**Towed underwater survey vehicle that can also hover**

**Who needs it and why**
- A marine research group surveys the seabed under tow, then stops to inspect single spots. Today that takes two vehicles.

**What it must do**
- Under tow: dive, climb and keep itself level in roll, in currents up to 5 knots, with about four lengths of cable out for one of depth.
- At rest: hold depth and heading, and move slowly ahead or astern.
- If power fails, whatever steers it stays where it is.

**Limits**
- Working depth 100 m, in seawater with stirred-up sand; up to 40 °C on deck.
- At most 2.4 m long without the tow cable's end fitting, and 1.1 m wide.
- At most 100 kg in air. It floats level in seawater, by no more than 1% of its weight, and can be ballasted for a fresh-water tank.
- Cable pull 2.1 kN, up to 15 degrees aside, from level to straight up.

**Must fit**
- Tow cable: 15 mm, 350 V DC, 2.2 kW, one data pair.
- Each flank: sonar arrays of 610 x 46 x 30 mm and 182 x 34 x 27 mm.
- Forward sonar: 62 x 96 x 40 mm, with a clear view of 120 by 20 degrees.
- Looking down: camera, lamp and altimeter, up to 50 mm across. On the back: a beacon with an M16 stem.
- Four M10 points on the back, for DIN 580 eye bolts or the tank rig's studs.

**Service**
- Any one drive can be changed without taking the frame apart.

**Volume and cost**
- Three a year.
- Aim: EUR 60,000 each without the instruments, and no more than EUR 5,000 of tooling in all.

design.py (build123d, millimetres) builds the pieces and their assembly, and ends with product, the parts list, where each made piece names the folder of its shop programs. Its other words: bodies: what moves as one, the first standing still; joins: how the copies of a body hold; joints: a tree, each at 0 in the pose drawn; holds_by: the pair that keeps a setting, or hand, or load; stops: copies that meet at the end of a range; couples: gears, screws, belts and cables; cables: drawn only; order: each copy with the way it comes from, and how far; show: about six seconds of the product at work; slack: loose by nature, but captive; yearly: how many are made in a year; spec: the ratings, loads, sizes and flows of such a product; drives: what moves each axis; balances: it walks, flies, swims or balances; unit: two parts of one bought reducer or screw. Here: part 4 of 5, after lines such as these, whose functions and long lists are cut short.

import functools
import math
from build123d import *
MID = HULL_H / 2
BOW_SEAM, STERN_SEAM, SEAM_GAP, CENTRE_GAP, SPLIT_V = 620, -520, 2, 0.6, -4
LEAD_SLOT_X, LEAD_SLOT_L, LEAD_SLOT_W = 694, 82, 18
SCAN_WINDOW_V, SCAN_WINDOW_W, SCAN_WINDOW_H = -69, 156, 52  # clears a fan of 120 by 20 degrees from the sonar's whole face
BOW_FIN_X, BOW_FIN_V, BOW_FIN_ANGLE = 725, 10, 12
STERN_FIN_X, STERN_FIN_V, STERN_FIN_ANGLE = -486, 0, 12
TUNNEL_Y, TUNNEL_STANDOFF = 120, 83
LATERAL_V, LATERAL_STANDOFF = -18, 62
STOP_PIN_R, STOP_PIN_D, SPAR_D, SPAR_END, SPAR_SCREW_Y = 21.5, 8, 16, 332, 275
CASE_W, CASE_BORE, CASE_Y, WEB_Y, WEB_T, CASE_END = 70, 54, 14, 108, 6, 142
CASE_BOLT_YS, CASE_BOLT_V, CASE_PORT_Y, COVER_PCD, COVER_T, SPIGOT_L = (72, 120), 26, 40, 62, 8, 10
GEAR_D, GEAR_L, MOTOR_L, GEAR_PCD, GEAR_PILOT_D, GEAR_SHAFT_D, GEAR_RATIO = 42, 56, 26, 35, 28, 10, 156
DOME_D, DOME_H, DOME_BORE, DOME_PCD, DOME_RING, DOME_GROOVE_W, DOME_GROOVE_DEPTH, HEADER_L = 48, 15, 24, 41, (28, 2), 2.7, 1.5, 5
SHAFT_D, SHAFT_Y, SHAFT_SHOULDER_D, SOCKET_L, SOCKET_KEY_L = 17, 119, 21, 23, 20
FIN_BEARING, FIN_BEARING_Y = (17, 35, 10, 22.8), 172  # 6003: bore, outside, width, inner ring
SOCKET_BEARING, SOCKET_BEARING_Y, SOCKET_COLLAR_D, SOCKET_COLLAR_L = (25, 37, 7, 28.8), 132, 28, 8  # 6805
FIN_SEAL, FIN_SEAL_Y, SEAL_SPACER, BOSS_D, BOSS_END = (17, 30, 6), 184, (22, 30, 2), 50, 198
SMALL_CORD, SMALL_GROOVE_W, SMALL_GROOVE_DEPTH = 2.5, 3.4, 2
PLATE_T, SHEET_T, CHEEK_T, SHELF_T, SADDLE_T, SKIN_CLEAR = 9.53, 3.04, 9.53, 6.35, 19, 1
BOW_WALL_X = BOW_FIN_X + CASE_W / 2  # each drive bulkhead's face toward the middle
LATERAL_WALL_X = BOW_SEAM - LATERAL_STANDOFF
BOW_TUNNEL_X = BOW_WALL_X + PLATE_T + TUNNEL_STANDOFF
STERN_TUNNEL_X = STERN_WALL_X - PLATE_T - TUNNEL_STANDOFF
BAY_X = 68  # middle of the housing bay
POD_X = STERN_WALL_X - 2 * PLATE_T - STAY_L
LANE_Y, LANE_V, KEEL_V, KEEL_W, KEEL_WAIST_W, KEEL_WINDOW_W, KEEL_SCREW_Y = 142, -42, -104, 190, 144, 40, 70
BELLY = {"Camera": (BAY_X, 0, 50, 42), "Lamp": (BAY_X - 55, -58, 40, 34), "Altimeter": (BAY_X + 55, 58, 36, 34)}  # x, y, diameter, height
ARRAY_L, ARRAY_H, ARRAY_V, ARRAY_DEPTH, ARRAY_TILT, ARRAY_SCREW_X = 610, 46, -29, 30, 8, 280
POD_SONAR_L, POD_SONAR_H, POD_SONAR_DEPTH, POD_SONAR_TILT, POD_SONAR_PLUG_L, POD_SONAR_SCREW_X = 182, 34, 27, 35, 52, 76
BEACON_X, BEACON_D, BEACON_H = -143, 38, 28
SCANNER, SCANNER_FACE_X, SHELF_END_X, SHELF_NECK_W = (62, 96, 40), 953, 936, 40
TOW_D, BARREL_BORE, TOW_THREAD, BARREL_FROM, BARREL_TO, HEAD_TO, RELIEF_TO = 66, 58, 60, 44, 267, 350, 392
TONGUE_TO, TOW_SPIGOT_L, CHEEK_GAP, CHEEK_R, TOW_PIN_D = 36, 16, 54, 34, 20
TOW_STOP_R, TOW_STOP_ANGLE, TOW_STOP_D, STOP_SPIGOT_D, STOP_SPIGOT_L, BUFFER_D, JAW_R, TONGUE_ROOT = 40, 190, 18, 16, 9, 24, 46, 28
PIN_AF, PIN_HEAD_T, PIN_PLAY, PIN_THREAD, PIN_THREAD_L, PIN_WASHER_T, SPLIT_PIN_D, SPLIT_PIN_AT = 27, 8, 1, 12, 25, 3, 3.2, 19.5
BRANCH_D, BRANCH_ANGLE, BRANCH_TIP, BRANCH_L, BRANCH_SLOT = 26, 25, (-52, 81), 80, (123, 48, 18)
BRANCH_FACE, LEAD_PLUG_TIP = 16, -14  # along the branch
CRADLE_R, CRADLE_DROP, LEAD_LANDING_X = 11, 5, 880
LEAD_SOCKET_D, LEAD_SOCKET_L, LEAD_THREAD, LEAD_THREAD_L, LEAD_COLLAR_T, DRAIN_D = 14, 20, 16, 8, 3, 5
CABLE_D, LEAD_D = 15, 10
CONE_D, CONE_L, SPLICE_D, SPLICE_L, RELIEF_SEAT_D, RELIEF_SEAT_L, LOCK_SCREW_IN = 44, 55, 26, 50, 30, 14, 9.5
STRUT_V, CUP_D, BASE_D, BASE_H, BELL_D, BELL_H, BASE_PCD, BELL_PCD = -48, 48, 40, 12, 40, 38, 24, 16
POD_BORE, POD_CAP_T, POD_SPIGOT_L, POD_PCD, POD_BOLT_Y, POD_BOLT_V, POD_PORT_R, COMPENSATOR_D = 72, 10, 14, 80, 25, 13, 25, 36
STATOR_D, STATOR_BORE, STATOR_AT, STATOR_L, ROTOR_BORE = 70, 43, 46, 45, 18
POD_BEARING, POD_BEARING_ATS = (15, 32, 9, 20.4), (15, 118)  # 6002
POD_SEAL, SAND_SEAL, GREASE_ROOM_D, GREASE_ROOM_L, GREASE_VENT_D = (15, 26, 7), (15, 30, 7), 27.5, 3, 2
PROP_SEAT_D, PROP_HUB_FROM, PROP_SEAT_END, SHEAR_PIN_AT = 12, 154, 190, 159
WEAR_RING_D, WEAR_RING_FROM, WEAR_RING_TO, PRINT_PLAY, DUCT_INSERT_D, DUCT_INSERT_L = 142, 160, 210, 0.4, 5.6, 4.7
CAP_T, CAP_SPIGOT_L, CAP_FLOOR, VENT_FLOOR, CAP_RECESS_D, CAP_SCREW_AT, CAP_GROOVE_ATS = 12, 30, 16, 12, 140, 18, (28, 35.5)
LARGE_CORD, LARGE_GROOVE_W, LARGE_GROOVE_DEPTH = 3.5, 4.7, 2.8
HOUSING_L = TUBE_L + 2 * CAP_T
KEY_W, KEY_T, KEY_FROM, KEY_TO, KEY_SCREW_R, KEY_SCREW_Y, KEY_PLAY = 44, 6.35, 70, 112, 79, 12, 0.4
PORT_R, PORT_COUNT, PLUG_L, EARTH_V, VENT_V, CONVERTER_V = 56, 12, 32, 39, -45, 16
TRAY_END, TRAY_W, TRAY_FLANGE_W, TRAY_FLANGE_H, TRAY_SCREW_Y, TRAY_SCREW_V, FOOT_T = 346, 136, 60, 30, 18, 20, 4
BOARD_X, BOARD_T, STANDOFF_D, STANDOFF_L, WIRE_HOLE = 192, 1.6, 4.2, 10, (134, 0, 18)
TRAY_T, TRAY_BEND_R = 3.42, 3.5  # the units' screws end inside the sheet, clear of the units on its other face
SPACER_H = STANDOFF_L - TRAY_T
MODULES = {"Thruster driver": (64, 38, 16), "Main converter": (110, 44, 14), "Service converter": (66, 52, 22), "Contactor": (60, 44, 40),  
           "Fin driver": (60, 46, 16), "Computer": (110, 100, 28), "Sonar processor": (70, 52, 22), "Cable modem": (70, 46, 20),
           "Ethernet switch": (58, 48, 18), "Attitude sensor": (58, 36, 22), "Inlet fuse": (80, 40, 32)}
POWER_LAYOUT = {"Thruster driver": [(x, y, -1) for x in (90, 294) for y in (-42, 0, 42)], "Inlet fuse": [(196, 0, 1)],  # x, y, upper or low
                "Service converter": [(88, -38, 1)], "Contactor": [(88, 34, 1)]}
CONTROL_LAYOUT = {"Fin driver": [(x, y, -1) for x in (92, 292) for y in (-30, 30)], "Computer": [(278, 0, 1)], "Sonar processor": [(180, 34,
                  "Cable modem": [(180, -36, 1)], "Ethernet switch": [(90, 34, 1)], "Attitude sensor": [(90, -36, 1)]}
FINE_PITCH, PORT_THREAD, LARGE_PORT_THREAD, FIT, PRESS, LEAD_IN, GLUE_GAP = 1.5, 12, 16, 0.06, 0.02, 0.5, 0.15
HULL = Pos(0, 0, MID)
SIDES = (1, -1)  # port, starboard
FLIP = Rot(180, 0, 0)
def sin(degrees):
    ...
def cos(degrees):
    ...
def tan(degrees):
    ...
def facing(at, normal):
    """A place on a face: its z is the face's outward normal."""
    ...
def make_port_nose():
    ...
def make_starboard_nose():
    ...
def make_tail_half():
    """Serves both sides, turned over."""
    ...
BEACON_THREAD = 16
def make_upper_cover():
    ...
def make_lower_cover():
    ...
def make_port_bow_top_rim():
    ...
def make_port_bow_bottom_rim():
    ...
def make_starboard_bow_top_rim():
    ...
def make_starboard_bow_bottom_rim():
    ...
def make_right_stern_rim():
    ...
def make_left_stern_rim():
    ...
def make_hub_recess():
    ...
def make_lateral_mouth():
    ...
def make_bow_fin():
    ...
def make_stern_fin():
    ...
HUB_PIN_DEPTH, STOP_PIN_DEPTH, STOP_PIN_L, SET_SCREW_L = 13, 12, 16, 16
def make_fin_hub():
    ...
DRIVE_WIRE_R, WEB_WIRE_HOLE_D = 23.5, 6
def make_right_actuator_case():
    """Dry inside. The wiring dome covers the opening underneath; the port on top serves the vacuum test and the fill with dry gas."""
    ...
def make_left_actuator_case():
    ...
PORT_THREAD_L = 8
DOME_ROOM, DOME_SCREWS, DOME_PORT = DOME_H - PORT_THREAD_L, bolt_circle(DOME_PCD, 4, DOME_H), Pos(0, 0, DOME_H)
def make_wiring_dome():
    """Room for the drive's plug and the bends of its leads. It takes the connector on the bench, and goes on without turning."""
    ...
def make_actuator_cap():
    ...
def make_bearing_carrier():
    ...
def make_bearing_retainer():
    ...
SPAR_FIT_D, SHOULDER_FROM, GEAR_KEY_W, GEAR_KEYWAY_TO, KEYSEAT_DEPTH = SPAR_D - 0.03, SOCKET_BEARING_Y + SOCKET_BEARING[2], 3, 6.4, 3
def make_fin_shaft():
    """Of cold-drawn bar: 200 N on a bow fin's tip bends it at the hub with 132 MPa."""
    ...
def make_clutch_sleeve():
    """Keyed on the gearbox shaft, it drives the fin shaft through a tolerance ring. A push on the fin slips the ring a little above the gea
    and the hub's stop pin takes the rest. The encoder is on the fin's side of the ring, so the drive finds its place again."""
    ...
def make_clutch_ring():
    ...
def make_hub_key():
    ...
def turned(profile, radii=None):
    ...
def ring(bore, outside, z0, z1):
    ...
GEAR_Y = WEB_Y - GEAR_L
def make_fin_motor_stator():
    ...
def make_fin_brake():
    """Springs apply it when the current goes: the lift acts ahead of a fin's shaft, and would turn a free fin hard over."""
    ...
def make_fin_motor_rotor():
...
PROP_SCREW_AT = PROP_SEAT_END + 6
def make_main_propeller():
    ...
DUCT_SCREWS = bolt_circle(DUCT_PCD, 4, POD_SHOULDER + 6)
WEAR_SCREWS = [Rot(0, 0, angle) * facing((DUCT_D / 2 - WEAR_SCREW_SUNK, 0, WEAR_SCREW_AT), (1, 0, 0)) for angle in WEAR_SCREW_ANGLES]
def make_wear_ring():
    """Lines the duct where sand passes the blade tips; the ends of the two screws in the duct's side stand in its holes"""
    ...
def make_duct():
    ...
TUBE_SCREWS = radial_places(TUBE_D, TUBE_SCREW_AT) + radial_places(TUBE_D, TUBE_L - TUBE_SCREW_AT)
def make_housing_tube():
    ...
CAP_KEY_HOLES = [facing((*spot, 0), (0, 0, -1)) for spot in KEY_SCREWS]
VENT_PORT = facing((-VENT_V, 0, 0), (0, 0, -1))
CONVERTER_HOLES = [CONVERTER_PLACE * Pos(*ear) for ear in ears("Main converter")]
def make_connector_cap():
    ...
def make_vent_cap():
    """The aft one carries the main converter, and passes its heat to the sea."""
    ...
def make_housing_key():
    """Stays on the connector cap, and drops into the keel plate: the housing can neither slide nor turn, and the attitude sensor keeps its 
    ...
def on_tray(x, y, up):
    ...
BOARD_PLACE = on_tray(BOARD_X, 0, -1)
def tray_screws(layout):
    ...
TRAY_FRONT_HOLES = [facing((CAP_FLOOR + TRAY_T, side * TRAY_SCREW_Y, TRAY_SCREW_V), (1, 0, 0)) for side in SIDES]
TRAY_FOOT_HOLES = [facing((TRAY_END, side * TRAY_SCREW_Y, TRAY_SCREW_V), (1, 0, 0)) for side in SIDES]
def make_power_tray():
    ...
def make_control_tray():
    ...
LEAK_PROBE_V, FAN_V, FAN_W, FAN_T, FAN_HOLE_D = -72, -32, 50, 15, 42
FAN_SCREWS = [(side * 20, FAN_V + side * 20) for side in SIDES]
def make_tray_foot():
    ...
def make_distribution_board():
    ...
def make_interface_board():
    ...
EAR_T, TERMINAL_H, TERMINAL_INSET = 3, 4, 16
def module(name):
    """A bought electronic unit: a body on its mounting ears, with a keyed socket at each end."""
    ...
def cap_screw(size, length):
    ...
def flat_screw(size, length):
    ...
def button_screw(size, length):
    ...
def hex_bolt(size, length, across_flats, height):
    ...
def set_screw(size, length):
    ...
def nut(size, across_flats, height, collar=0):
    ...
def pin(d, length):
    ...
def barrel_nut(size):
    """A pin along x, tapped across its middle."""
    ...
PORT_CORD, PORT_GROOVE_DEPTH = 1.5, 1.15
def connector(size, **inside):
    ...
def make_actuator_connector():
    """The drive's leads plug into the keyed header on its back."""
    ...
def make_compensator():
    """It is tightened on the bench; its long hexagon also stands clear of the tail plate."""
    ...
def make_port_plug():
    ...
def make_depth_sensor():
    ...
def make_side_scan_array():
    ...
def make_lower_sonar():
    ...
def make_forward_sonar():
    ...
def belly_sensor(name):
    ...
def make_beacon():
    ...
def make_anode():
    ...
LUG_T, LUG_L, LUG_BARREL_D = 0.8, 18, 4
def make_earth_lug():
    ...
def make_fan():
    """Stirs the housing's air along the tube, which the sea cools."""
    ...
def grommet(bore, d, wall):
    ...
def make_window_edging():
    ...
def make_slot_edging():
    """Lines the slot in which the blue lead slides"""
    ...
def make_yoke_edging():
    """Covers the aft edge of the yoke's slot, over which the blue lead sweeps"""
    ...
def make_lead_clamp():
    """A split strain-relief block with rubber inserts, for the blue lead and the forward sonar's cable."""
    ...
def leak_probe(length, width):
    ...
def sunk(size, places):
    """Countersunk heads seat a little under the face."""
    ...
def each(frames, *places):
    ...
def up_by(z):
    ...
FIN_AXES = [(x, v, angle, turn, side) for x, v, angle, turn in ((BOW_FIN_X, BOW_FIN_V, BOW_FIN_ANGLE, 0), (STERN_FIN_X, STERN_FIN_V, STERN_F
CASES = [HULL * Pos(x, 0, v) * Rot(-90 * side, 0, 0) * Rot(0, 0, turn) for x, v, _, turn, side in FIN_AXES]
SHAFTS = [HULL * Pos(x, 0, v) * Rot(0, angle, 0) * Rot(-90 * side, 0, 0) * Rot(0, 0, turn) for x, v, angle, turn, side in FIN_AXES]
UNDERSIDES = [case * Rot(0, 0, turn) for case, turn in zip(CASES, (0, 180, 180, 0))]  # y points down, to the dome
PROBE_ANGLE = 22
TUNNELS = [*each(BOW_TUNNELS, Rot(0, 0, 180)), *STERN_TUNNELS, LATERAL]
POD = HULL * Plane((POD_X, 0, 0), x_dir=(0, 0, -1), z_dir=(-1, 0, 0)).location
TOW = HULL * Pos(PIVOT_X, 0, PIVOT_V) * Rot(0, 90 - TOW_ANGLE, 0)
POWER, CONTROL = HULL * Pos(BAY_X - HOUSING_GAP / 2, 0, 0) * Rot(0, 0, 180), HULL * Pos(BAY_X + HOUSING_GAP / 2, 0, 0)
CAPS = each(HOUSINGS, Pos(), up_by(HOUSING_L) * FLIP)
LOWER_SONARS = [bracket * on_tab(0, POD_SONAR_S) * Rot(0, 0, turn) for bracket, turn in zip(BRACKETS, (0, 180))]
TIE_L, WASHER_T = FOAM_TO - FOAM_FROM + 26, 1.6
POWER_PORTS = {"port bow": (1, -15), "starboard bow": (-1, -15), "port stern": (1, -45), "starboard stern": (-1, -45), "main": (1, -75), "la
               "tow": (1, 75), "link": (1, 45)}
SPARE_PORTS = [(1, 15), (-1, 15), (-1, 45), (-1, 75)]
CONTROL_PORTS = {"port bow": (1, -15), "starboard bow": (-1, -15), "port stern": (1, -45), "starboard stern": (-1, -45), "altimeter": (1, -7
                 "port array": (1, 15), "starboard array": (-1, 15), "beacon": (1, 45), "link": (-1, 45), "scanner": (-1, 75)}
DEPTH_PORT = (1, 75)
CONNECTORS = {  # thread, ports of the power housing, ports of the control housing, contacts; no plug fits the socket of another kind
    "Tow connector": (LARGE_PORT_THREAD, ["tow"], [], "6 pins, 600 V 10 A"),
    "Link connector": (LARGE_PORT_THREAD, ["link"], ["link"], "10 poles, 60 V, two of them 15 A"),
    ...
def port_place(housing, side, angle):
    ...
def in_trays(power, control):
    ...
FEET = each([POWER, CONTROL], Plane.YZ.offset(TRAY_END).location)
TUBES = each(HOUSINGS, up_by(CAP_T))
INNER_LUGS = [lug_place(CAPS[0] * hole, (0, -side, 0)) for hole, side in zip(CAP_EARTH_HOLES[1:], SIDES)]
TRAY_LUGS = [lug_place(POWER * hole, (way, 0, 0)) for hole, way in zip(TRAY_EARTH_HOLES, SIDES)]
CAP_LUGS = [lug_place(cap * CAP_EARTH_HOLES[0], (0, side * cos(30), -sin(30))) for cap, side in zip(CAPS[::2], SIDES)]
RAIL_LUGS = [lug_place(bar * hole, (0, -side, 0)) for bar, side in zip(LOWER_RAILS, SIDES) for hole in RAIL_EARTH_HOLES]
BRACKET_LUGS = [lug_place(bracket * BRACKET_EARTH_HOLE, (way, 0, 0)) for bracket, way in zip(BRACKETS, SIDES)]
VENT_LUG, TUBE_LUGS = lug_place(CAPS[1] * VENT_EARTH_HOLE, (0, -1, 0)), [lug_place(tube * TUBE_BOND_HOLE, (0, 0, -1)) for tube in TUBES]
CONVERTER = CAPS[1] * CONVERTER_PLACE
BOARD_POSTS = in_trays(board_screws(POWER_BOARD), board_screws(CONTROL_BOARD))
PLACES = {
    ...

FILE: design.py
    "Right tunnel propeller": [TUNNELS[k] for k in (0, 3, 4)], "Left tunnel propeller": [TUNNELS[k] for k in (1, 2)],

    **{name: [POD] for name in ("Motor pod", "Pod cap", "Propeller shaft", "Main stator", "Main rotor", "Main propeller", "Duct", "Wear ring")},
    **{name: each([POD], *WEAR_SCREWS) for name in ("Duct insert", "Wear ring screw")},
    "Pod ring": [POD * up_by(POD_RING_AT)], "Pod seal": [POD * up_by(POD_SEAL_AT + POD_SEAL[2]) * FLIP], "Sand seal": [POD * up_by(SAND_SEAL_AT)],
    "Compensator": [POD * POD_OIL_PORT], "Bleed screw": sunk(4, [POD * POD_BLEED_HOLE]),
    "Pod bearing outer": each([POD], *map(up_by, POD_BEARING_ATS)), "Pod bearing inner": each([POD], *map(up_by, POD_BEARING_ATS)),
    "Pod cap screw": each([POD], *POD_CAP_SCREWS), "Pod bolt": each([POD], *[hole * up_by(PLATE_T) for hole in POD_BOLT_HOLES]), "Pod connector": [POD * POD_PORT],
    "Duct screw": each([POD], *DUCT_SCREWS), "Shear pin": [POD * facing((-SHEAR_PIN_L / 2, 0, SHEAR_PIN_AT), (1, 0, 0))],
    "Main propeller washer": [POD * up_by(PROP_SCREW_AT)], "Main propeller screw, thread lock": [POD * up_by(PROP_SCREW_AT + WASHER_T)],

    "Housing tube": TUBES, "Connector cap": CAPS[::2], "Vent cap": CAPS[1::2], "Housing ring": each(CAPS, *map(up_by, CAP_GROOVE_ATS)),
    "Housing screw": sunk(4, each(TUBES, *TUBE_SCREWS)), "Vent plug": each(CAPS[1::2], VENT_PORT),
    "Housing key": each(CAPS[::2], up_by(-KEY_T)), "Key screw": each(CAPS[::2], *[hole * up_by(KEY_T) for hole in CAP_KEY_HOLES]),
    **{name: [port_place(POWER, *POWER_PORTS[port]) for port in power] + [port_place(CONTROL, *CONTROL_PORTS[port]) for port in control] for name, (_, power, control, _) in CONNECTORS.items()},
    "Port plug": [port_place(POWER, *port) for port in SPARE_PORTS], "Depth sensor": [port_place(CONTROL, *DEPTH_PORT)],
    "Power tray": [POWER], "Control tray": [CONTROL], "Tray screw": in_trays(TRAY_FRONT_HOLES, TRAY_FRONT_HOLES),
    "Tray foot": FEET, "Foot screw": each(in_trays(TRAY_FOOT_HOLES, TRAY_FOOT_HOLES), up_by(FOOT_T)),
    "Fan": each(FEET, up_by(FOOT_T)), "Fan screw": each(FEET, *[Pos(*spot, FOOT_T + FAN_T) for spot in FAN_SCREWS]), "Fan nut": each(FEET, *[Pos(*spot) * FLIP for spot in FAN_SCREWS]),
    "Tray grommet": each([POWER, CONTROL], Pos(*WIRE_HOLE[:2])),
    "Leak probe": each([POWER, CONTROL], Plane((TRAY_END, 0, LEAK_PROBE_V), x_dir=(0, 1, 0), z_dir=(-1, 0, 0)).location),
    "Main converter": [CONVERTER], "Converter screw": each([CAPS[1]], *[hole * up_by(EAR_T) for hole in CONVERTER_HOLES]),
    **{name: [POWER * on_tray(*spot) for spot in spots] for name, spots in POWER_LAYOUT.items()},
    **{name: [CONTROL * on_tray(*spot) for spot in spots] for name, spots in CONTROL_LAYOUT.items()},
    "Power unit screw": each(each([POWER], *tray_screws(POWER_LAYOUT)), up_by(EAR_T)), "Control unit screw": each(each([CONTROL], *tray_screws(CONTROL_LAYOUT)), up_by(EAR_T)),
    "Distribution board": [POWER * BOARD_PLACE * up_by(SPACER_H)], "Interface board": [CONTROL * BOARD_PLACE * up_by(SPACER_H)],
    "Board standoff": each(BOARD_POSTS, up_by(-TRAY_T)), "Board screw": each(BOARD_POSTS, up_by(SPACER_H + BOARD_T)),
}
FITTING_THREADS = {**dict.fromkeys(("Actuator connector", "Fill plug", "Compensator", "Port plug", "Depth sensor", "Vent plug"), PORT_THREAD), "Pod connector": LARGE_PORT_THREAD,
                   **{name: kind[0] for name, kind in CONNECTORS.items()}}
FITTINGS = {seal: [(name, n + 1) for name in FITTING_THREADS if FITTING_THREADS[name] == size for n in range(len(PLACES[name]))]
            for seal, size in (("Port ring", PORT_THREAD), ("Large port ring", LARGE_PORT_THREAD))}
PLACES |= {seal: [PLACES[name][n - 1] * up_by(PORT_GROOVE_DEPTH / 2) for name, n in fittings] for seal, fittings in FITTINGS.items()}


def placed(name, piece):
    return [place * piece for place in PLACES[name]]


if __name__ == "__main__":
    assembly = Compound(children=[
        *placed("Port nose", make_port_nose()),  # Port nose
        *placed("Starboard nose", make_starboard_nose()),  # Starboard nose
        *placed("Tail half", make_tail_half()),  # Tail half
        *placed("Upper cover", make_upper_cover()),  # Upper cover
        *placed("Lower cover", make_lower_cover()),  # Lower cover
        *placed("Port bow top rim", make_port_bow_top_rim()),  # Port bow top rim
        *placed("Port bow bottom rim", make_port_bow_bottom_rim()),  # Port bow bottom rim
        *placed("Starboard bow top rim", make_starboard_bow_top_rim()),  # Starboard bow top rim
        *placed("Starboard bow bottom rim", make_starboard_bow_bottom_rim()),  # Starboard bow bottom rim
        *placed("Right stern rim", make_right_stern_rim()),  # Right stern rim
        *placed("Left stern rim", make_left_stern_rim()),  # Left stern rim
        *placed("Hub recess", make_hub_recess()),  # Hub recess
        *placed("Lateral mouth", make_lateral_mouth()),  # Lateral mouth
        *placed("Skin screw", flat_screw(4, 12)),  # Skin screw
        *placed("Rig stud", make_rig_stud()),  # Rig stud
        *placed("Slot edging", make_slot_edging()),  # Slot edging
        *placed("Yoke edging", make_yoke_edging()),  # Yoke edging
        *placed("Beacon", make_beacon()),  # Beacon
        *placed("Beacon nut", nut(BEACON_THREAD, 24, 8)),  # Beacon nut
        *placed("Lower rail", make_lower_rail()),  # Lower rail
        *placed("Upper rail", make_upper_rail()),  # Upper rail
        *placed("Rail screw", flat_screw(6, 40)),  # Rail screw
        *placed("Bulkhead screw", flat_screw(6, 35)),  # Bulkhead screw
        *placed("Rail end bolt", cap_screw(8, 25)),  # Rail end bolt
        *placed("Bow bulkhead", make_bow_bulkhead()),  # Bow bulkhead
        *placed("Stern bulkhead", make_stern_bulkhead()),  # Stern bulkhead
        *placed("Tunnel bulkhead", make_tunnel_bulkhead()),  # Tunnel bulkhead
        *placed("Lead grommet", grommet(9, LEAD_HOLE_D, PLATE_T)),  # Lead grommet
        *placed("Centre grommet", grommet(9, CENTRE_HOLE_D, PLATE_T)),  # Centre grommet
        *placed("Window edging", make_window_edging()),  # Window edging
        *placed("Lead clamp", make_lead_clamp()),  # Lead clamp
        *placed("Clamp screw", cap_screw(4, 20)),  # Clamp screw
        *placed("Tail plate", make_tail_plate()),  # Tail plate
        *placed("Tail stay", make_tail_stay()),  # Tail stay
        *placed("Stay bolt", cap_screw(8, 25)),  # Stay bolt
        *placed("Ridge bar", make_ridge_bar()),  # Ridge bar
        *placed("Ridge bolt", cap_screw(6, 20)),  # Ridge bolt
        *placed("Saddle", make_saddle()),  # Saddle
        *placed("Barrel nut M6", barrel_nut(6)),  # Barrel nut M6
        *placed("Barrel nut M5", barrel_nut(5)),  # Barrel nut M5
        *placed("Barrel nut M4", barrel_nut(4)),  # Barrel nut M4
        *placed("Strap", make_strap()),  # Strap
        *placed("Strap screw", cap_screw(6, 25)),  # Strap screw
        *placed("Buoyancy block", make_buoyancy_block()),  # Buoyancy block
        *placed("Deep buoyancy block", make_deep_buoyancy_block()),  # Deep buoyancy block
        *placed("Thin buoyancy block", make_thin_buoyancy_block()),  # Thin buoyancy block
        *placed("Bow buoyancy block", make_bow_buoyancy_block()),  # Bow buoyancy block
        *placed("Nose buoyancy block", make_nose_buoyancy_block()),  # Nose buoyancy block
        *placed("Buoyancy strip", make_buoyancy_strip()),  # Buoyancy strip
        *placed("Tie rod", turned([(0, -TIE_L), (6, -TIE_L), (6, 0), (0, 0)])),  # Tie rod
        *placed("Tie washer", ring(6.4, 18, 0, WASHER_T)),  # Tie washer
        *placed("Tie nut", nut(6, 10, 5.2, 1.8)),  # Tie nut
        *placed("Keel plate", make_keel_plate()),  # Keel plate
        *placed("Keel screw", button_screw(5, 25)),  # Keel screw
        *placed("Trim weight", make_trim_weight()),  # Trim weight
        *placed("Trim screw", button_screw(5, 12)),  # Trim screw
        *placed("Anode", make_anode()),  # Anode
        *placed("Anode screw", button_screw(5, 20)),  # Anode screw
        *placed("Keel anode", make_anode()),  # Keel anode
        *placed("Keel anode screw", button_screw(5, 16)),  # Keel anode screw
        *placed("Earth lug", make_earth_lug()),  # Earth lug
        *placed("Earth screw", cap_screw(4, 8)),  # Earth screw
        *placed("Vent earth lug", make_earth_lug()),  # Vent earth lug
        *placed("Vent earth screw", cap_screw(4, 6)),  # Vent earth screw
        *placed("Tube earth lug", make_earth_lug()),  # Tube earth lug
        *placed("Tube earth screw", cap_screw(4, 12)),  # Tube earth screw
        *placed("Camera", belly_sensor("Camera")),  # Camera
        *placed("Lamp", belly_sensor("Lamp")),  # Lamp
        *placed("Altimeter", belly_sensor("Altimeter")),  # Altimeter
        *placed("Sensor screw", cap_screw(3, 8)),  # Sensor screw
        *placed("Sonar bracket", make_sonar_bracket()),  # Sonar bracket
        *placed("Bracket screw", flat_screw(4, 25)),  # Bracket screw
        *placed("Side-scan array", make_side_scan_array()),  # Side-scan array
        *placed("Lower sonar", make_lower_sonar()),  # Lower sonar
        *placed("Sonar screw", cap_screw(5, 16)),  # Sonar screw
        *placed("Sonar nut", turned([(5, -0.9), (CLINCH_HOLE, -0.9), (CLINCH_HOLE, 0), (8.7, 0), (8.7, 2), (5, 2)])),  # Sonar nut
        *placed("Sonar shelf", make_sonar_shelf()),  # Sonar shelf
        *placed("Forward sonar", make_forward_sonar()),  # Forward sonar
        *placed("Shelf screw", button_screw(5, 16)),  # Shelf screw
        *placed("Port cheek", make_port_cheek()),  # Port cheek
        *placed("Starboard cheek", make_starboard_cheek()),  # Starboard cheek
        *placed("Yoke web", make_yoke_web()),  # Yoke web
        *placed("Web bolt", cap_screw(8, 90)),  # Web bolt
        *placed("Web nut", nut(8, 13, 6.8, 2.4)),  # Web nut
        *placed("Yoke bolt", cap_screw(8, 35)),  # Yoke bolt
        *placed("Yoke nut", nut(8, 13, 6.8, 2.4)),  # Yoke nut
        *placed("Tow stop", make_tow_stop()),  # Tow stop
        *placed("Stop buffer", ring(TOW_STOP_D, BUFFER_D, 0, CHEEK_GAP)),  # Stop buffer
        *placed("Tow pin", make_tow_pin()),  # Tow pin
        *placed("Tow pin washer", ring(13, 37, 0, PIN_WASHER_T)),  # Tow pin washer
        *placed("Tow pin nut", nut(PIN_THREAD, 18, 10.8, 3.6)),  # Tow pin nut
        *placed("Split pin", make_split_pin()),  # Split pin
        *placed("Tow bush", make_tow_bush()),  # Tow bush
        *placed("Tow eye", make_tow_eye()),  # Tow eye
        *placed("Tow barrel", make_tow_barrel()),  # Tow barrel
        *placed("Tow head", make_tow_head()),  # Tow head
        *placed("Tow lock screw", flat_screw(4, 10)),  # Tow lock screw
        *placed("Potting cone", make_potting_cone()),  # Potting cone
        *placed("Bend relief", make_bend_relief()),  # Bend relief
        *placed("Lead branch", make_lead_branch()),  # Lead branch
        *placed("Termination socket", make_termination_socket()),  # Termination socket
        *placed("Lead plug", make_lead_plug()),  # Lead plug
        *placed("Termination anode", make_anode()),  # Termination anode
        *placed("Termination anode screw", button_screw(5, 20)),  # Termination anode screw
        *placed("Right actuator case", make_right_actuator_case()),  # Right actuator case
        *placed("Left actuator case", make_left_actuator_case()),  # Left actuator case
        *placed("Actuator cap", make_actuator_cap()),  # Actuator cap
        *placed("Bearing carrier", make_bearing_carrier()),  # Bearing carrier
        *placed("Fin brake", make_fin_brake()),  # Fin brake
        *placed("Fin motor stator", make_fin_motor_stator()),  # Fin motor stator
        *placed("Fin motor rotor", make_fin_motor_rotor()),  # Fin motor rotor
        *placed("Fin gearbox case", make_fin_gearbox_case()),  # Fin gearbox case
        *placed("Fin gearbox output", make_fin_gearbox_output()),  # Fin gearbox output
        *placed("Clutch sleeve", make_clutch_sleeve()),  # Clutch sleeve
        *placed("Clutch ring", make_clutch_ring()),  # Clutch ring
        *placed("Fin shaft", make_fin_shaft()),  # Fin shaft
        *placed("Fin hub", make_fin_hub()),  # Fin hub
        *placed("Gearbox screw", cap_screw(4, 12)),  # Gearbox screw
        *placed("Actuator cap screw", cap_screw(4, 16)),  # Actuator cap screw
        *placed("Carrier screw", cap_screw(4, 16)),  # Carrier screw
        *placed("Actuator cap ring", o_ring(50, SMALL_CORD)),  # Actuator cap ring
        *placed("Carrier ring", o_ring(50, SMALL_CORD)),  # Carrier ring
        *placed("Fin bearing outer", outer_ring(FIN_BEARING)),  # Fin bearing outer
        *placed("Fin bearing inner", inner_ring(FIN_BEARING)),  # Fin bearing inner
        *placed("Socket bearing outer", outer_ring(SOCKET_BEARING)),  # Socket bearing outer
        *placed("Socket bearing inner", inner_ring(SOCKET_BEARING)),  # Socket bearing inner
        *placed("Fin seal", lip_seal(FIN_SEAL)),  # Fin seal
        *placed("Seal spacer", ring(*SEAL_SPACER[:2], 0, SEAL_SPACER[2])),  # Seal spacer
        *placed("Bearing retainer", make_bearing_retainer()),  # Bearing retainer
        *placed("Encoder head", make_encoder_head()),  # Encoder head
        *placed("Encoder ring", make_encoder_ring()),  # Encoder ring
        *placed("Retainer screw", cap_screw(3, 12)),  # Retainer screw
        *placed("Actuator leak probe", leak_probe(8, 4)),  # Actuator leak probe
        *placed("Wiring dome", make_wiring_dome()),  # Wiring dome
        *placed("Dome ring", o_ring(*DOME_RING)),  # Dome ring
        *placed("Dome screw", cap_screw(3, 20)),  # Dome screw
        *placed("Actuator connector", make_actuator_connector()),  # Actuator connector
        *placed("Fill plug", make_port_plug()),  # Fill plug
        *placed("Actuator bolt", cap_screw(6, 20)),  # Actuator bolt
        *placed("Outer actuator bolt", hex_bolt(6, 20, 10, 4)),  # Outer actuator bolt
        *placed("Hub key", make_hub_key()),  # Hub key
        *placed("Drive pin", pin(6, 24)),  # Drive pin
        *placed("Hub screw", set_screw(5, SET_SCREW_L)),  # Hub screw
        *placed("Stop pin", pin(STOP_PIN_D, STOP_PIN_L)),  # Stop pin
        *placed("Bow fin", make_bow_fin()),  # Bow fin
        *placed("Stern fin", make_stern_fin()),  # Stern fin
        *placed("Fin screw", flat_screw(4, 10)),  # Fin screw
        *placed("Port bow liner", make_port_bow_liner()),  # Port bow liner
        *placed("Starboard bow liner", make_starboard_bow_liner()),  # Starboard bow liner
        *placed("Port stern liner", make_port_stern_liner()),  # Port stern liner
        *placed("Starboard stern liner", make_starboard_stern_liner()),  # Starboard stern liner
        *placed("Lateral liner", make_lateral_liner()),  # Lateral liner
        *placed("Liner insert", ring(6, INSERT_HOLE[0] + 0.08, -INSERT_L, 0)),  # Liner insert
        *placed("Liner bolt", cap_screw(6, 20)),  # Liner bolt
        *placed("Tunnel motor stator", make_tunnel_motor_stator()),  # Tunnel motor stator
        *placed("Tunnel motor rotor", make_tunnel_motor_rotor()),  # Tunnel motor rotor
        *placed("Tunnel motor screw", cap_screw(3, 10)),  # Tunnel motor screw
        *placed("Tunnel propeller screw, thread lock", cap_screw(3, 8)),  # Tunnel propeller screw, thread lock
        *placed("Right tunnel propeller", make_right_tunnel_propeller()),  # Right tunnel propeller
        *placed("Left tunnel propeller", make_left_tunnel_propeller()),  # Left tunnel propeller
        *placed("Motor pod", make_motor_pod()),  # Motor pod
        *placed("Pod cap", make_pod_cap()),  # Pod cap
        *placed("Propeller shaft", make_propeller_shaft()),  # Propeller shaft
        *placed("Main stator", make_main_stator()),  # Main stator
        *placed("Main rotor", make_main_rotor()),  # Main rotor
        *placed("Main propeller", make_main_propeller()),  # Main propeller
        *placed("Duct", make_duct()),  # Duct
        *placed("Duct insert", ring(4, DUCT_INSERT_D + 0.08, -DUCT_INSERT_L, 0)),  # Duct insert
        *placed("Wear ring", make_wear_ring()),  # Wear ring
        *placed("Wear ring screw", button_screw(4, 10)),  # Wear ring screw
        *placed("Pod ring", o_ring(68, SMALL_CORD)),  # Pod ring
        *placed("Pod seal", lip_seal(POD_SEAL)),  # Pod seal
        *placed("Sand seal", lip_seal(SAND_SEAL)),  # Sand seal
        *placed("Pod bearing outer", outer_ring(POD_BEARING)),  # Pod bearing outer
        *placed("Pod bearing inner", inner_ring(POD_BEARING)),  # Pod bearing inner
        *placed("Pod cap screw", cap_screw(4, 16)),  # Pod cap screw
        *placed("Pod bolt", cap_screw(5, 20)),  # Pod bolt
        *placed("Pod connector", connector(LARGE_PORT_THREAD)),  # Pod connector
        *placed("Compensator", make_compensator()),  # Compensator
        *placed("Bleed screw", flat_screw(4, 8)),  # Bleed screw
        *placed("Duct screw", cap_screw(4, 12)),  # Duct screw
        *placed("Shear pin", pin(4, SHEAR_PIN_L)),  # Shear pin
        *placed("Main propeller washer", ring(6.4, 12, 0, WASHER_T)),  # Main propeller washer
        *placed("Main propeller screw, thread lock", cap_screw(6, 16)),  # Main propeller screw, thread lock
        *placed("Housing tube", make_housing_tube()),  # Housing tube
        *placed("Connector cap", make_connector_cap()),  # Connector cap
        *placed("Vent cap", make_vent_cap()),  # Vent cap
        *placed("Housing ring", o_ring(164.4, LARGE_CORD)),  # Housing ring
        *placed("Housing screw", flat_screw(4, 12)),  # Housing screw
        *placed("Housing key", make_housing_key()),  # Housing key
        *placed("Key screw", cap_screw(5, 16)),  # Key screw
        *placed("Vent plug", make_port_plug()),  # Vent plug
        *placed("Tow connector", connector(LARGE_PORT_THREAD)),  # Tow connector
        *placed("Link connector", connector(LARGE_PORT_THREAD)),  # Link connector
        *placed("Main connector", connector(LARGE_PORT_THREAD)),  # Main connector
        *placed("Ethernet connector", connector(LARGE_PORT_THREAD)),  # Ethernet connector
        *placed("Thruster connector", connector(PORT_THREAD)),  # Thruster connector
        *placed("Fin connector", connector(PORT_THREAD)),  # Fin connector
        *placed("Array connector", connector(PORT_THREAD)),  # Array connector
        *placed("Sensor connector", connector(PORT_THREAD)),  # Sensor connector
        *placed("Port plug", make_port_plug()),  # Port plug
        *placed("Depth sensor", make_depth_sensor()),  # Depth sensor
        *placed("Port ring", o_ring(PORT_THREAD, PORT_CORD)),  # Port ring
        *placed("Large port ring", o_ring(LARGE_PORT_THREAD, PORT_CORD)),  # Large port ring
        *placed("Power tray", make_power_tray()),  # Power tray
        *placed("Control tray", make_control_tray()),  # Control tray
        *placed("Tray screw", cap_screw(4, 10)),  # Tray screw
        *placed("Tray foot", make_tray_foot()),  # Tray foot
        *placed("Foot screw", cap_screw(3, 8)),  # Foot screw
        *placed("Fan", make_fan()),  # Fan
        *placed("Fan screw", cap_screw(4, 25)),  # Fan screw
        *placed("Fan nut", nut(4, 7, 3.2, 1.8)),  # Fan nut
        *placed("Tray grommet", grommet(13, WIRE_HOLE[2], TRAY_T)),  # Tray grommet
        *placed("Leak probe", leak_probe(24, 12)),  # Leak probe
        *placed("Thruster driver", module("Thruster driver")),  # Thruster driver
        *placed("Main converter", module("Main converter")),  # Main converter
        *placed("Converter screw", cap_screw(3, 8)),  # Converter screw
        *placed("Inlet fuse", module("Inlet fuse")),  # Inlet fuse
        *placed("Service converter", module("Service converter")),  # Service converter
        *placed("Contactor", module("Contactor")),  # Contactor
        *placed("Fin driver", module("Fin driver")),  # Fin driver
        *placed("Computer", module("Computer")),  # Computer
        *placed("Sonar processor", module("Sonar processor")),  # Sonar processor
        *placed("Cable modem", module("Cable modem")),  # Cable modem
        *placed("Ethernet switch", module("Ethernet switch")),  # Ethernet switch
        *placed("Attitude sensor", module("Attitude sensor")),  # Attitude sensor
        *placed("Power unit screw", cap_screw(3, 6)),  # Power unit screw
        *placed("Control unit screw", cap_screw(3, 6)),  # Control unit screw
        *placed("Distribution board", make_distribution_board()),  # Distribution board
        *placed("Interface board", make_interface_board()),  # Interface board
        *placed("Board standoff", ring(3, STANDOFF_D, 0, STANDOFF_L)),  # Board standoff
        *placed("Board screw", cap_screw(3, 6)),  # Board screw
    ])


# ======================================================================== Harness


def run(corners, d, frame=HULL, body="hull"):
    """Points and directions along a cable that is bent round each corner at four diameters, or what the legs allow."""
    points = [(frame * Pos(corner)).position for corner in corners]
    ways = [(b - a).normalized() for a, b in zip(points, points[1:])]
    turns = [0, *(tan(a.get_angle(b) / 2) for a, b in zip(ways, ways[1:])), 0]
    room = [((b - a).length - 1) / max(s + t, 1e-6) for a, b, s, t in zip(points, points[1:], turns, turns[1:])]
    through = [(points[0], ways[0])]
    for k in range(1, len(points) - 1):
        cut = turns[k] * min(4 * d, room[k - 1], room[k])
        through += [(points[k] - ways[k - 1] * cut, ways[k - 1]), (points[k] + ways[k] * cut, ways[k])]
    return [[body, p, way] for p, way in through + [(points[-1], ways[-1])]]


def cable(d, colour, corners, frame=HULL, body="hull"):
    return {"d": d, "finish": f"{colour} rubber", "through": run(corners, d, frame, body)}

def from_port(housing, name, straight):
    """A plug's tip and the corner that lies so far ahead of it."""
    place = HULL.inverse() * port_place(housing, *(POWER_PORTS if housing is POWER else CONTROL_PORTS)[name])
    return [tuple((place * up_by(PLUG_L + z)).position) for z in (0, straight)]


def lane(side, slot, way):
    """Through the saddles' windows, forward (way = 1) or aft, in one of the slots side by side."""
    y, v = side * (LANE_Y + 12 * (slot % 3 - 1)), LANE_V + 10 - 16 * (slot // 3)
    return (y, v), (BAY_X + way * (BAY_HALF + 12), y, v)


def to_lane(housing, name, side, slot, way, straight):
    (y, v), end = lane(side, slot, way)
    tip, corner = from_port(housing, name, straight)
    onward = (corner[0] - tip[0]) * way > 0
    return [tip, corner, (BAY_X + way * 62 if onward else corner[0], y, v), end]


UNDER_V = -90  # cables pass under the lateral tunnel at this height
TO_TUNNEL_WALL = LATERAL_WALL_X - 24
SIDE_NAMES = {1: "port", -1: "starboard"}


def thruster_leads():
    leads = []
    for side, name in SIDE_NAMES.items():
        y = side * TUNNEL_Y
        leads.append(to_lane(POWER, f"{name} bow", side, 0, 1, 20) + [(TO_TUNNEL_WALL, side * 90, UNDER_V), (BOW_SEAM + 45, side * 90, UNDER_V), (BOW_FIN_X - 15, y, STRUT_V),
                                                                       (BOW_TUNNEL_X - BASE_D / 2, y, STRUT_V)])
        leads.append(to_lane(POWER, f"{name} stern", side, 3, -1, 24) + [(STERN_FIN_X + 60, y, STRUT_V), (STERN_TUNNEL_X + BASE_D / 2, y, STRUT_V)])
    leads.append(to_lane(POWER, "lateral", -1, 3, 1, 14) + [(TO_TUNNEL_WALL, STRUT_V, UNDER_V - 4), (LATERAL_WALL_X + 8, STRUT_V, UNDER_V - 4), (BOW_SEAM, STRUT_V, UNDER_V - 19),
                                                            (BOW_SEAM, STRUT_V, LATERAL_V - BASE_D / 2)])
    main = to_lane(POWER, "main", 1, 5, -1, 36) + [(STERN_FIN_X + 55, 120, -CENTRE_WAY_V), (STERN_FIN_X + 55, 0, -CENTRE_WAY_V), (STERN_TUNNEL_X, 0, -CENTRE_WAY_V),
                                                   (POD_X + 90, 0, -POD_PORT_R), (POD_X + PLUG_L, 0, -POD_PORT_R)]
    return [cable(THRUSTER_LEAD_D, "black", corners) for corners in leads] + [cable(8, "black", main)]


def fin_leads():
    leads = []
    for x, v, _, turn, side in FIN_AXES:
        way, y, tip = -1 if turn else 1, side * CASE_PORT_Y, v - CASE_W / 2 - DOME_H - PLUG_L
        approach = [(STERN_FIN_X + 65, side * 85, tip - 22)] if turn else [(TO_TUNNEL_WALL, side * 72, UNDER_V), (BOW_SEAM + 45, side * 72, tip - 25)]
        leads.append(cable(8, "grey", to_lane(CONTROL, f"{SIDE_NAMES[side]} {'stern' if turn else 'bow'}", side, 1, way, 26) + approach + [(x, y, tip - 25), (x, y, tip)]))
    return leads


def sensor_leads():
    leads = []
    for side, name, sonar in zip(SIDES, SIDE_NAMES.values(), LOWER_SONARS):
        tip, corner = from_port(CONTROL, f"{name} array", PLUG_L + 11)
        leads.append(cable(6, "violet", [tip, corner, (BAY_X, side * 84, -12), (BAY_X, side * 140, ARRAY_V + 12), (BAY_X, side * 160, ARRAY_V), (BAY_X, side * TAB_CORNER.X, ARRAY_V)]))
        start, bend = [(HULL.inverse() * sonar * Pos(POD_SONAR_L / 2 + POD_SONAR_PLUG_L + x, 0, POD_SONAR_DEPTH / 2 + 1)).position for x in (0, 20)]
        leads.append(cable(5, "black", [start, bend, (bend.X, side * (TAB_CORNER.X + 10), ARRAY_V - ARRAY_H / 2)]))
    top = lambda name: (*BELLY[name][:2], KEEL_V + BELLY[name][3])
    for name in ("Camera", "Altimeter"):
        tip, corner = from_port(CONTROL, name.lower(), 14 if name == "Camera" else 26)
        x, y, v = top(name)
        if name == "Camera":
            leads.append(cable(4, "violet", [tip, corner, (corner[0] - 16, corner[1], -28), (x - 14, 0, -28), (x - 14, 0, v)]))
        else:
            leads.append(cable(4, "violet", [tip, corner, (corner[0], y, v - 14), (x - BELLY[name][2] / 2, y, v - 14)]))
    (x, y, _), v = top("Lamp"), KEEL_V + 20
    leads.append(cable(4, "black", [(x + BELLY["Lamp"][2] / 2, y, v), (BAY_X - 14, y, v), (BAY_X - 14, -20.7, v)]))
    tip, corner = from_port(CONTROL, "beacon", 24)
    bight = [(BAY_X - 60, -16), (BEACON_X - 200, -16), (BEACON_X - 200, 16), (BEACON_X - 70, 16), (BEACON_X - 35, 0), (BEACON_X - 7, 0)]  # lets the cover be lifted and the beacon unplugged
    leads.append(cable(5, "violet", [tip, corner, (BAY_X - 20, -16, TOP_WAY_V - 20), *[(x, y, TOP_WAY_V + 3) for x, y in bight]]))
    tip, corner = from_port(CONTROL, "scanner", 26)
    drop, back, v = SHELF_X + 54, SCANNER_FACE_X - SCANNER[0], SCAN_WINDOW_V
    leads.append(cable(6, "violet", [tip, corner, (corner[0], tip[1], TOP_WAY_V), (LATERAL_WALL_X + 35, tip[1], TOP_WAY_V), (BOW_SEAM, -34, TOP_WAY_V), (BOW_FIN_X - 20, -34, TOP_WAY_V),
                                     (BOW_WALL_X - 22, 0, CENTRE_WAY_V), (drop, 0, CENTRE_WAY_V), (drop, 0, v), (back, 0, v)]))
    return leads + [cable(9, "black", from_port(POWER, "link", 22) + from_port(CONTROL, "link", 22)[::-1])]


LEAD_BIGHT = [(LEAD_SLOT_X + 20, 0, MID + 9), (LEAD_SLOT_X + 6, -4, 70), (LEAD_SLOT_X - 36, -42, 40), (LEAD_SLOT_X - 78, -6, 58)]  # the slack that the termination draws as it swings down to level


def tow_leads():
    tip, corner = from_port(POWER, "tow", 22)
    inside = [(0, 0, RELIEF_TO + 200), (0, 0, HEAD_FROM - SPLICE_L)]
    splice = [inside[1], (0, 0, BRANCH_TIP[1] - BRANCH_TIP[0] / tan(BRANCH_ANGLE)), (BRANCH * up_by(BRANCH_FACE + LEAD_SOCKET_L)).position]
    plug = TOW * BRANCH * up_by(LEAD_PLUG_TIP)
    aboard = run([(LEAD_LANDING_X, 0, MID + 6), *LEAD_BIGHT, (LATERAL_WALL_X + CLAMP_T + 24, tip[1], TOP_WAY_V), (BAY_X + 50, tip[1], TOP_WAY_V), corner, tip], LEAD_D)
    return [cable(CABLE_D, "orange", inside, TOW, "tow termination"), cable(LEAD_D, "black", splice, TOW, "tow termination"),
            {"d": LEAD_D, "finish": "#24509c rubber", "through": [["tow termination", plug.position, -plug.z_axis.direction], *aboard]}]


def drive_wires():
    """Inside each actuator, from the connector's header: motor and brake, encoder, leak probe. Their bights lie round the gearbox, and let the
    dome and the carrier be plugged before they go on. Inside the pod: the three phases, with half a turn of slack round the shaft."""
    header = lambda x: (x, CASE_W / 2 + DOME_ROOM - HEADER_L, CASE_PORT_Y)
    gap = lambda angle, z, r=DRIVE_WIRE_R + 1: (r * sin(angle), r * cos(angle), z)
    motor = [header(3), gap(7, CASE_PORT_Y), gap(16, WEB_Y - 10), gap(62, WEB_Y - 10), gap(62, CASE_PORT_Y, GEAR_D / 2 + 1)]
    encoder = [header(0), gap(0, CASE_PORT_Y), gap(0, GEAR_Y + 8), gap(-40, GEAR_Y + 26), gap(0, WEB_Y - 10, DRIVE_WIRE_R), gap(0, READ_HEAD_Y - 3, DRIVE_WIRE_R),
               *[gap(angle, READ_HEAD_Y - 6, DRIVE_WIRE_R) for angle in (48, 92, 136, 180, 220)], gap(250, READ_HEAD_Y - 1, DRIVE_WIRE_R)]
    probe = [header(-3), gap(-5, CASE_PORT_Y), *[gap(angle, WEB_Y + WEB_T + z, DRIVE_WIRE_R) for angle, z in ((-5, 8), (-PROBE_ANGLE - 3, 8), (-PROBE_ANGLE - 3, 3))]]
    wires = [cable(d, colour, corners, case) for case in UNDERSIDES for d, colour, corners in ((3, "black", motor), (4, "grey", encoder), (1.2, "white", probe))]
    for k in range(3):
        start, r = (POD_PORT_R + 2.2 * cos(120 * k), 2.2 * sin(120 * k)), 31 - 3.6 * k
        turn = [(r * cos(angle), r * sin(angle), STATOR_AT - 13) for angle in (50, 95, 140)]
        wires.append(cable(3.6, "black", [(*start, PORT_THREAD_L), (*start, STATOR_AT - 12), *turn, (-28, 8 - 8 * k, STATOR_AT - 10)], POD))
    return wires


# Plugs on the two boards, in each board's own plane.
POWER_PLUGS = {"inlet plus": (-8, 44), "inlet minus": (8, 44), **{f"driver {k + 1}": (x, y) for k, (x, y) in enumerate((x, y) for x in (-38, 38) for y in (32, 0, -32))}}
CONTROL_PLUGS = {"link": (-39, -8), "driver 1": (-26, 30), "driver 2": (-26, -30), "driver 3": (26, 30), "driver 4": (26, -30), "computer": (39, 14), "fan": (39, 0),
                 "leak": (39, -14), "depth": (0, -30), "payload": (0, 30), "link signals": (-39, 15),
                 "modem": (26, 54), "scanner": (0, 54), "camera": (-26, 54), "switch": (26, -54), "beacon": (0, -54), "altimeter": (-26, -54)}


def fan_lead(v):
    """From the fan's side through the foot's window, at that height."""
    behind = TRAY_END + FOOT_T + 12
    return [(behind, -FAN_W / 2, -20), (behind, -54, -20), *[(behind, -54, v)] * (v > 0), (TRAY_END - 14, -54, v)]


def socket(layout, name, index=0, end=-1, y=0):
    """The top of a unit's socket at its near (end = -1) or far end."""
    x, centre, up = layout[name][index]
    length, _, height = MODULES[name]
    return (x + end * (length / 2 - TERMINAL_INSET), centre + y, up * (TRAY_T / 2 + height + TERMINAL_H))


def board_plug(plugs, name):
    return tuple((BOARD_PLACE * Pos(*plugs[name], SPACER_H + BOARD_T)).position)


def arch(start, end, level):
    return [start, (*start[:2], level), (*end[:2], level), end]


def inward(housing, port, end, level, shift=0):
    """From a connector's inner end, so far beside its axis, to a socket."""
    _, y, v = (housing.inverse() * port_place(housing, *port)).position + Vector(0, shift)
    far = [(56, y * 0.8, level)] if end[0] > 100 else []
    return [(PORT_THREAD_L, y, v), (CAP_FLOOR + 10, y, v), *far, (*end[:2], level), end]


def through_tray(start, end, above, below, shift):
    hole = (WIRE_HOLE[0], WIRE_HOLE[1] + shift)
    return [start, (*start[:2], above), (*hole, above), (*hole, below), (*end[:2], below), end]


def round_edge(end):
    """From above the tray, between its edge and the tube, to a plug of the board under it."""
    x, y, _ = end
    edge = math.copysign(TRAY_W / 2 + 6, y)
    return [(x, edge, 32), (x, edge, -30), (x, y, -30), end]


def from_converter(side, lift, end):
    """From a socket of the main converter through the foot's window, in a bight that lets the cap be drawn off and unplugged."""
    length, _, height = MODULES["Main converter"]
    x, y, v = HOUSING_L - VENT_FLOOR - height - TERMINAL_H, side * (length / 2 - TERMINAL_INSET), CONVERTER_V + lift
    return [(x, y, v), (TRAY_END - 16, y, v), (TRAY_END - 30, -side * 20, 58 + lift), (TRAY_END - 72, side * 44, 40 + lift), (end[0] + 30, side * 26, 62 + lift), (*end[:2], 62 + lift), end]


def earth_wires():
    """The earth core has its own screw in the power housing; from a second one a wire goes on to the tray and the vent cap. Outside, each
    connector cap, each tube with its vent cap, and each sonar bracket is bonded to a lower rail and its anodes."""
    on = lambda lug, x: tuple((HULL.inverse() * lug * Pos(LUG_L + x, 0, LUG_BARREL_D / 2 + 0.1)).position)
    bond = lambda start, straight, end, *between: [on(start, 0), on(start, straight), *between, on(end, 22), on(end, 0)]
    inside = lambda *corners: [tuple((HULL.inverse() * POWER * Pos(corner)).position) for corner in corners]
    core = [tuple((HULL.inverse() * port_place(POWER, *POWER_PORTS["tow"]) * up_by(-z)).position) for z in (PORT_THREAD_L, 38)]
    ways = [[*core, (core[1][0], *on(INNER_LUGS[1], 24)[1:]), on(INNER_LUGS[1], 24), on(INNER_LUGS[1], 0)],
            bond(INNER_LUGS[0], 24, TRAY_LUGS[0], *inside((50, 62, 30), (130, 64, 20))),
            bond(VENT_LUG, 11, TRAY_LUGS[1], *inside((TRAY_END - 6, 57, 16), (TRAY_END - 24, 10, 40), (TRAY_END - 52, 58, 44))),
            bond(CAP_LUGS[0], 66, RAIL_LUGS[1]), bond(CAP_LUGS[1], 66, RAIL_LUGS[4]), bond(TUBE_LUGS[0], 24, RAIL_LUGS[0]), bond(TUBE_LUGS[1], 24, RAIL_LUGS[5])]
    ways += [bond(lug, 40, bar, (*on(bar, 22)[:2], LANE_V - 20)) for lug, bar in zip(BRACKET_LUGS, RAIL_LUGS[2:4])]
    return [cable(3, "green", corners) for corners in ways]


def power_wires():
    at = functools.partial(socket, POWER_LAYOUT)
    plug = functools.partial(board_plug, POWER_PLUGS)
    wires = []
    for k, name in enumerate(("port bow", "lateral", "starboard bow", "port stern", "main", "starboard stern")):
        near, level, (x, y, v) = 1 if k < 3 else -1, -44 - 5 * (k // 3), plug(f"driver {k + 1}")
        if name == "main":
            wires += [(4, "yellow", inward(POWER, POWER_PORTS[name], at("Thruster driver", k, y=shift), level, shift)) for shift in (-4, 0, 4)]
            wires += [(4, colour, arch((x, y + shift, v), at("Thruster driver", k, near, 8 + shift), -38)) for colour, shift in (("red", 3), ("black", -3))]
        else:
            wires += [(5, "yellow", inward(POWER, POWER_PORTS[name], at("Thruster driver", k), level)), (5, "red", arch((x, y, v), at("Thruster driver", k, near, 8), -38))]
    tow, link = [inward(POWER, POWER_PORTS[name], at("Contactor"), 0)[0][1:] for name in ("tow", "link")]
    wires.append((3, "blue", [(PORT_THREAD_L, *tow), (CAP_FLOOR + 16, *tow), (CAP_FLOOR + 16, *link), (PORT_THREAD_L, *link)]))
    wires += [(2, "violet", arch(at("Thruster driver", a, 1, -8), at("Thruster driver", b, 1, -8), -33)) for a, b in ((0, 1), (1, 2), (2, 5), (5, 4), (4, 3))]
    wires += [(4, "orange", inward(POWER, POWER_PORTS["tow"], at("Inlet fuse"), 64)),
              (4, "orange", from_converter(1, 0, at("Inlet fuse", end=1, y=8))),
              *[(d, colour, inward(POWER, POWER_PORTS["link"], at("Service converter", y=shift), 46, shift)) for d, colour, shift in ((3, "red", -4), (4, "grey", 0), (3, "black", 4))],
              (3, "black", from_converter(-1, -11, at("Service converter", end=1, y=18))),
              (3, "orange", arch(at("Inlet fuse", end=1, y=-8), at("Service converter", end=1), 56)),
              (5, "red", from_converter(-1, 6, at("Contactor", y=6))),
              (5, "red", through_tray(at("Contactor", end=1), plug("inlet plus"), 62, -40, 3)),
              (5, "black", from_converter(-1, -6, (WIRE_HOLE[0], -3, -46)) + [(*plug("inlet minus")[:2], -46), plug("inlet minus")]),
              (2, "blue", arch(at("Service converter", y=12), at("Contactor", y=-10), 55)),
              (2, "violet", through_tray(at("Service converter", end=1, y=12), at("Thruster driver", 0, 1), 40, -30, 0)),
              (2, "white", [(TRAY_END - 3, 0, LEAK_PROBE_V), (TRAY_END - 20, 0, LEAK_PROBE_V), (60, 0, LEAK_PROBE_V), (46, -44, -30), (36, -54, 0), (40, -45, 38),
                            (*at("Service converter", y=-12)[:2], 38), at("Service converter", y=-12)]),
              (4, "black", [*fan_lead(20), (TRAY_END - 30, -62, 30), (150, -62, 42), (*at("Service converter", end=1, y=-12)[:2], 42), at("Service converter", end=1, y=-12)])]
    return [cable(d, colour, corners, POWER) for d, colour, corners in wires]


def control_wires():
    at = functools.partial(socket, CONTROL_LAYOUT)
    plug = functools.partial(board_plug, CONTROL_PLUGS)
    port = lambda name, end, level: inward(CONTROL, CONTROL_PORTS[name], end, level)
    around = lambda start, end, level: [*inward(CONTROL, start, (*WIRE_HOLE[:2], 0), level)[:-1], (*WIRE_HOLE[:2], -36), (*end[:2], -36), end]
    wires = []
    for k, name in enumerate(("starboard bow", "port bow", "starboard stern", "port stern")):
        wires.append((4, "yellow", port(name, at("Fin driver", k), -44)))
        wires.append((4, "red", arch(plug(f"driver {k + 1}"), at("Fin driver", k, 1 if k < 2 else -1, 10), -35)))
    below = lambda name, end: [*inward(CONTROL, CONTROL_PORTS[name], (*WIRE_HOLE[:2], 0), -50)[:-1], (*WIRE_HOLE[:2], 52), (*end[:2], 52), end]
    wires += [(4, "violet", port("port array", at("Sonar processor", y=12), 44)), (4, "violet", port("starboard array", at("Sonar processor", y=-12), 48)),
              (4, "violet", port("scanner", at("Ethernet switch", y=-10), 42)), (4, "violet", port("beacon", at("Computer", y=16), 54)),
              (4, "violet", below("camera", at("Ethernet switch", end=1, y=-12))), (4, "violet", below("altimeter", at("Computer", y=-16))),
              (4, "black", port("link", at("Cable modem"), 42)), (4, "white", around(DEPTH_PORT, plug("depth"), 50)),
              (3, "red", around(CONTROL_PORTS["link"], plug("link"), 46)), (3, "black", around(CONTROL_PORTS["link"], plug("link"), 43)),
              (3, "grey", around(CONTROL_PORTS["link"], plug("link signals"), 38)),
              (4, "blue", arch(at("Cable modem", end=1), at("Ethernet switch", end=1), 40)), (4, "blue", arch(at("Sonar processor", end=1), at("Ethernet switch", end=1, y=12), 42)),
              (4, "blue", arch(at("Computer", y=8), at("Ethernet switch"), 58)), (4, "white", arch(at("Attitude sensor", end=1), at("Computer", y=-8), 48)),
              (4, "red", through_tray(at("Computer"), plug("computer"), 48, -30, 4)), (4, "red", through_tray(at("Sonar processor"), plug("payload"), 42, -26, -4)),
              (2, "white", [(TRAY_END - 3, 0, LEAK_PROBE_V), (TRAY_END - 20, 0, LEAK_PROBE_V), (*plug("leak")[:2], LEAK_PROBE_V + 14), plug("leak")]),
              (4, "black", [*fan_lead(-20), (*plug("fan")[:2], -52), plug("fan")])]
    wires += [(3, "red", inward(CONTROL, CONTROL_PORTS[name], plug(name), -48, 3.5)) for name in ("camera", "altimeter")]
    wires += [(3, "red", inward(CONTROL, CONTROL_PORTS[name], plug(name), 52, 3.5)[:3] + round_edge(plug(name))) for name in ("scanner", "beacon")]
    wires += [(3, "red", [end, (*end[:2], 42), *round_edge(plug(name))]) for name, end in (("modem", at("Cable modem", end=1, y=-12)), ("switch", at("Ethernet switch", y=12)))]
    return [cable(d, colour, corners, CONTROL) for d, colour, corners in wires]


# ======================================================================== Order of assembly

def names(name, *numbers):
    return [f"{name}-{n}" for n in numbers or range(1, len(PLACES[name]) + 1)]


def share(name, index, of):
    """The numbers of those copies that belong to one of several like units."""
    count = len(PLACES[name]) // of
    return range(index * count + 1, (index + 1) * count + 1)


def put(copies, way=(0, 0, 1), travel=60):
    return [{"put": [copies] if isinstance(copies, str) else copies, "from": Vector(way), "travel": travel}]


def fit(name, numbers=(), way=1, travel=45):
    """Copies that come in along their own axes; those of one direction go in one step. A port fitting's O-ring goes first."""
    rings = {seal: [k + 1 for k, (fitting, n) in enumerate(fittings) if fitting == name and (not numbers or n in numbers)] for seal, fittings in FITTINGS.items()}
    steps = {}
    for copy in names(name, *numbers):
        axis = PLACES[name][int(copy.rpartition("-")[2]) - 1].z_axis.direction * way
        steps.setdefault(tuple(round(c, 5) for c in axis), []).append(copy)
    return [step for seal in rings if rings[seal] for step in fit(seal, rings[seal])] + [step for axis, copies in steps.items() for step in put(copies, axis, travel)]


def earth(*lugs):
    return fit("Earth lug", lugs) + fit("Earth screw", lugs)


def group(name, first, *steps):
    return [{"group": name, "steps": [{"put": [first] if isinstance(first, str) else first}, *(step for some in steps for step in some)]}]


UP, DOWN, FORE, AFT, TO_PORT, TO_STARBOARD = (0, 0, 1), (0, 0, -1), (1, 0, 0), (-1, 0, 0), (0, 1, 0), (0, -1, 0)
GEARMOTOR = ("Fin motor stator", "Fin motor rotor", "Fin brake", "Fin gearbox case", "Fin gearbox output")
CASE_COPIES = ["Right actuator case-1", "Left actuator case-1", "Left actuator case-2", "Right actuator case-2"]
LINERS = ["Port bow liner-1", "Starboard bow liner-1", "Port stern liner-1", "Starboard stern liner-1", "Lateral liner-1"]
PROPELLERS = ["Right tunnel propeller-1", "Left tunnel propeller-1", "Left tunnel propeller-2", "Right tunnel propeller-2", "Right tunnel propeller-3"]
FIN_COPIES = names("Bow fin") + names("Stern fin")


def actuator_steps(k):
    """Each shaft's clutch is tried with a torque wrench, and its ring chosen so that it slips at SLIP_TORQUE."""
    n, out = k + 1, CASES[k].z_axis.direction
    own = lambda name, **how: fit(name, share(name, k, 4), **how)
    bearing = lambda kind: [f"{kind} bearing inner-{n}", f"{kind} bearing outer-{n}"]
    return (group(f"fin shaft {n}", f"Fin shaft-{n}", put(bearing("Socket"), -out, 30), put(bearing("Fin"), out, SPAR_END - SHOULDER_FROM), own("Clutch ring", way=-1), own("Clutch sleeve", way=-1))
            + group(f"carrier {n}", f"Bearing carrier-{n}", own("Carrier ring", way=-1), put(f"@fin shaft {n}", -out, SPAR_END - SHAFT_Y), own("Bearing retainer", way=-1), own("Encoder head", way=-1),
                    own("Retainer screw"), own("Encoder ring", way=-1),
                    *[fit(name, [number], travel=SPAR_END - SHOULDER_FROM) for name, number in (("Fin seal", 2 * n - 1), ("Seal spacer", n), ("Fin seal", 2 * n))])
            + group(f"hub {n}", f"Fin hub-{n}", own("Drive pin"), own("Stop pin"))
            + group(f"actuator cap {n}", f"Actuator cap-{n}", own("Actuator cap ring"))
            + group(f"dome {n}", f"Wiring dome-{n}", own("Actuator connector"), own("Dome ring", way=-1))
            + group(f"actuator {n}", CASE_COPIES[k], put([f"{part}-{n}" for part in GEARMOTOR], -out, 130), own("Gearbox screw"), own("Actuator leak probe"), put(f"@carrier {n}", out, 40),
                    own("Carrier screw"), put(f"@actuator cap {n}", -out, 20), own("Actuator cap screw"), put(f"@dome {n}", DOWN, 30), own("Dome screw"), own("Fill plug"),
                    put(f"Hub key-{n}", SHAFTS[k].x_axis.direction, 10), put(f"@hub {n}", out, SPAR_END - FIN_SEAL_Y), own("Hub screw")))


def tunnel_steps(k):
    n, out = k + 1, TUNNELS[k].z_axis.direction
    own = lambda name, **how: fit(name, share(name, k, 5), **how)
    return group(f"tunnel {n}", LINERS[k], fit("Liner insert", range(2 * k + 1, 2 * k + (5 if k == 4 else 3))), put([f"Tunnel motor stator-{n}", f"Tunnel motor rotor-{n}"], out, 210),
                 own("Tunnel motor screw", travel=110), fit("Lead grommet", [k + 5], travel=20), put(PROPELLERS[k], out, 195), own("Tunnel propeller screw, thread lock", travel=160))
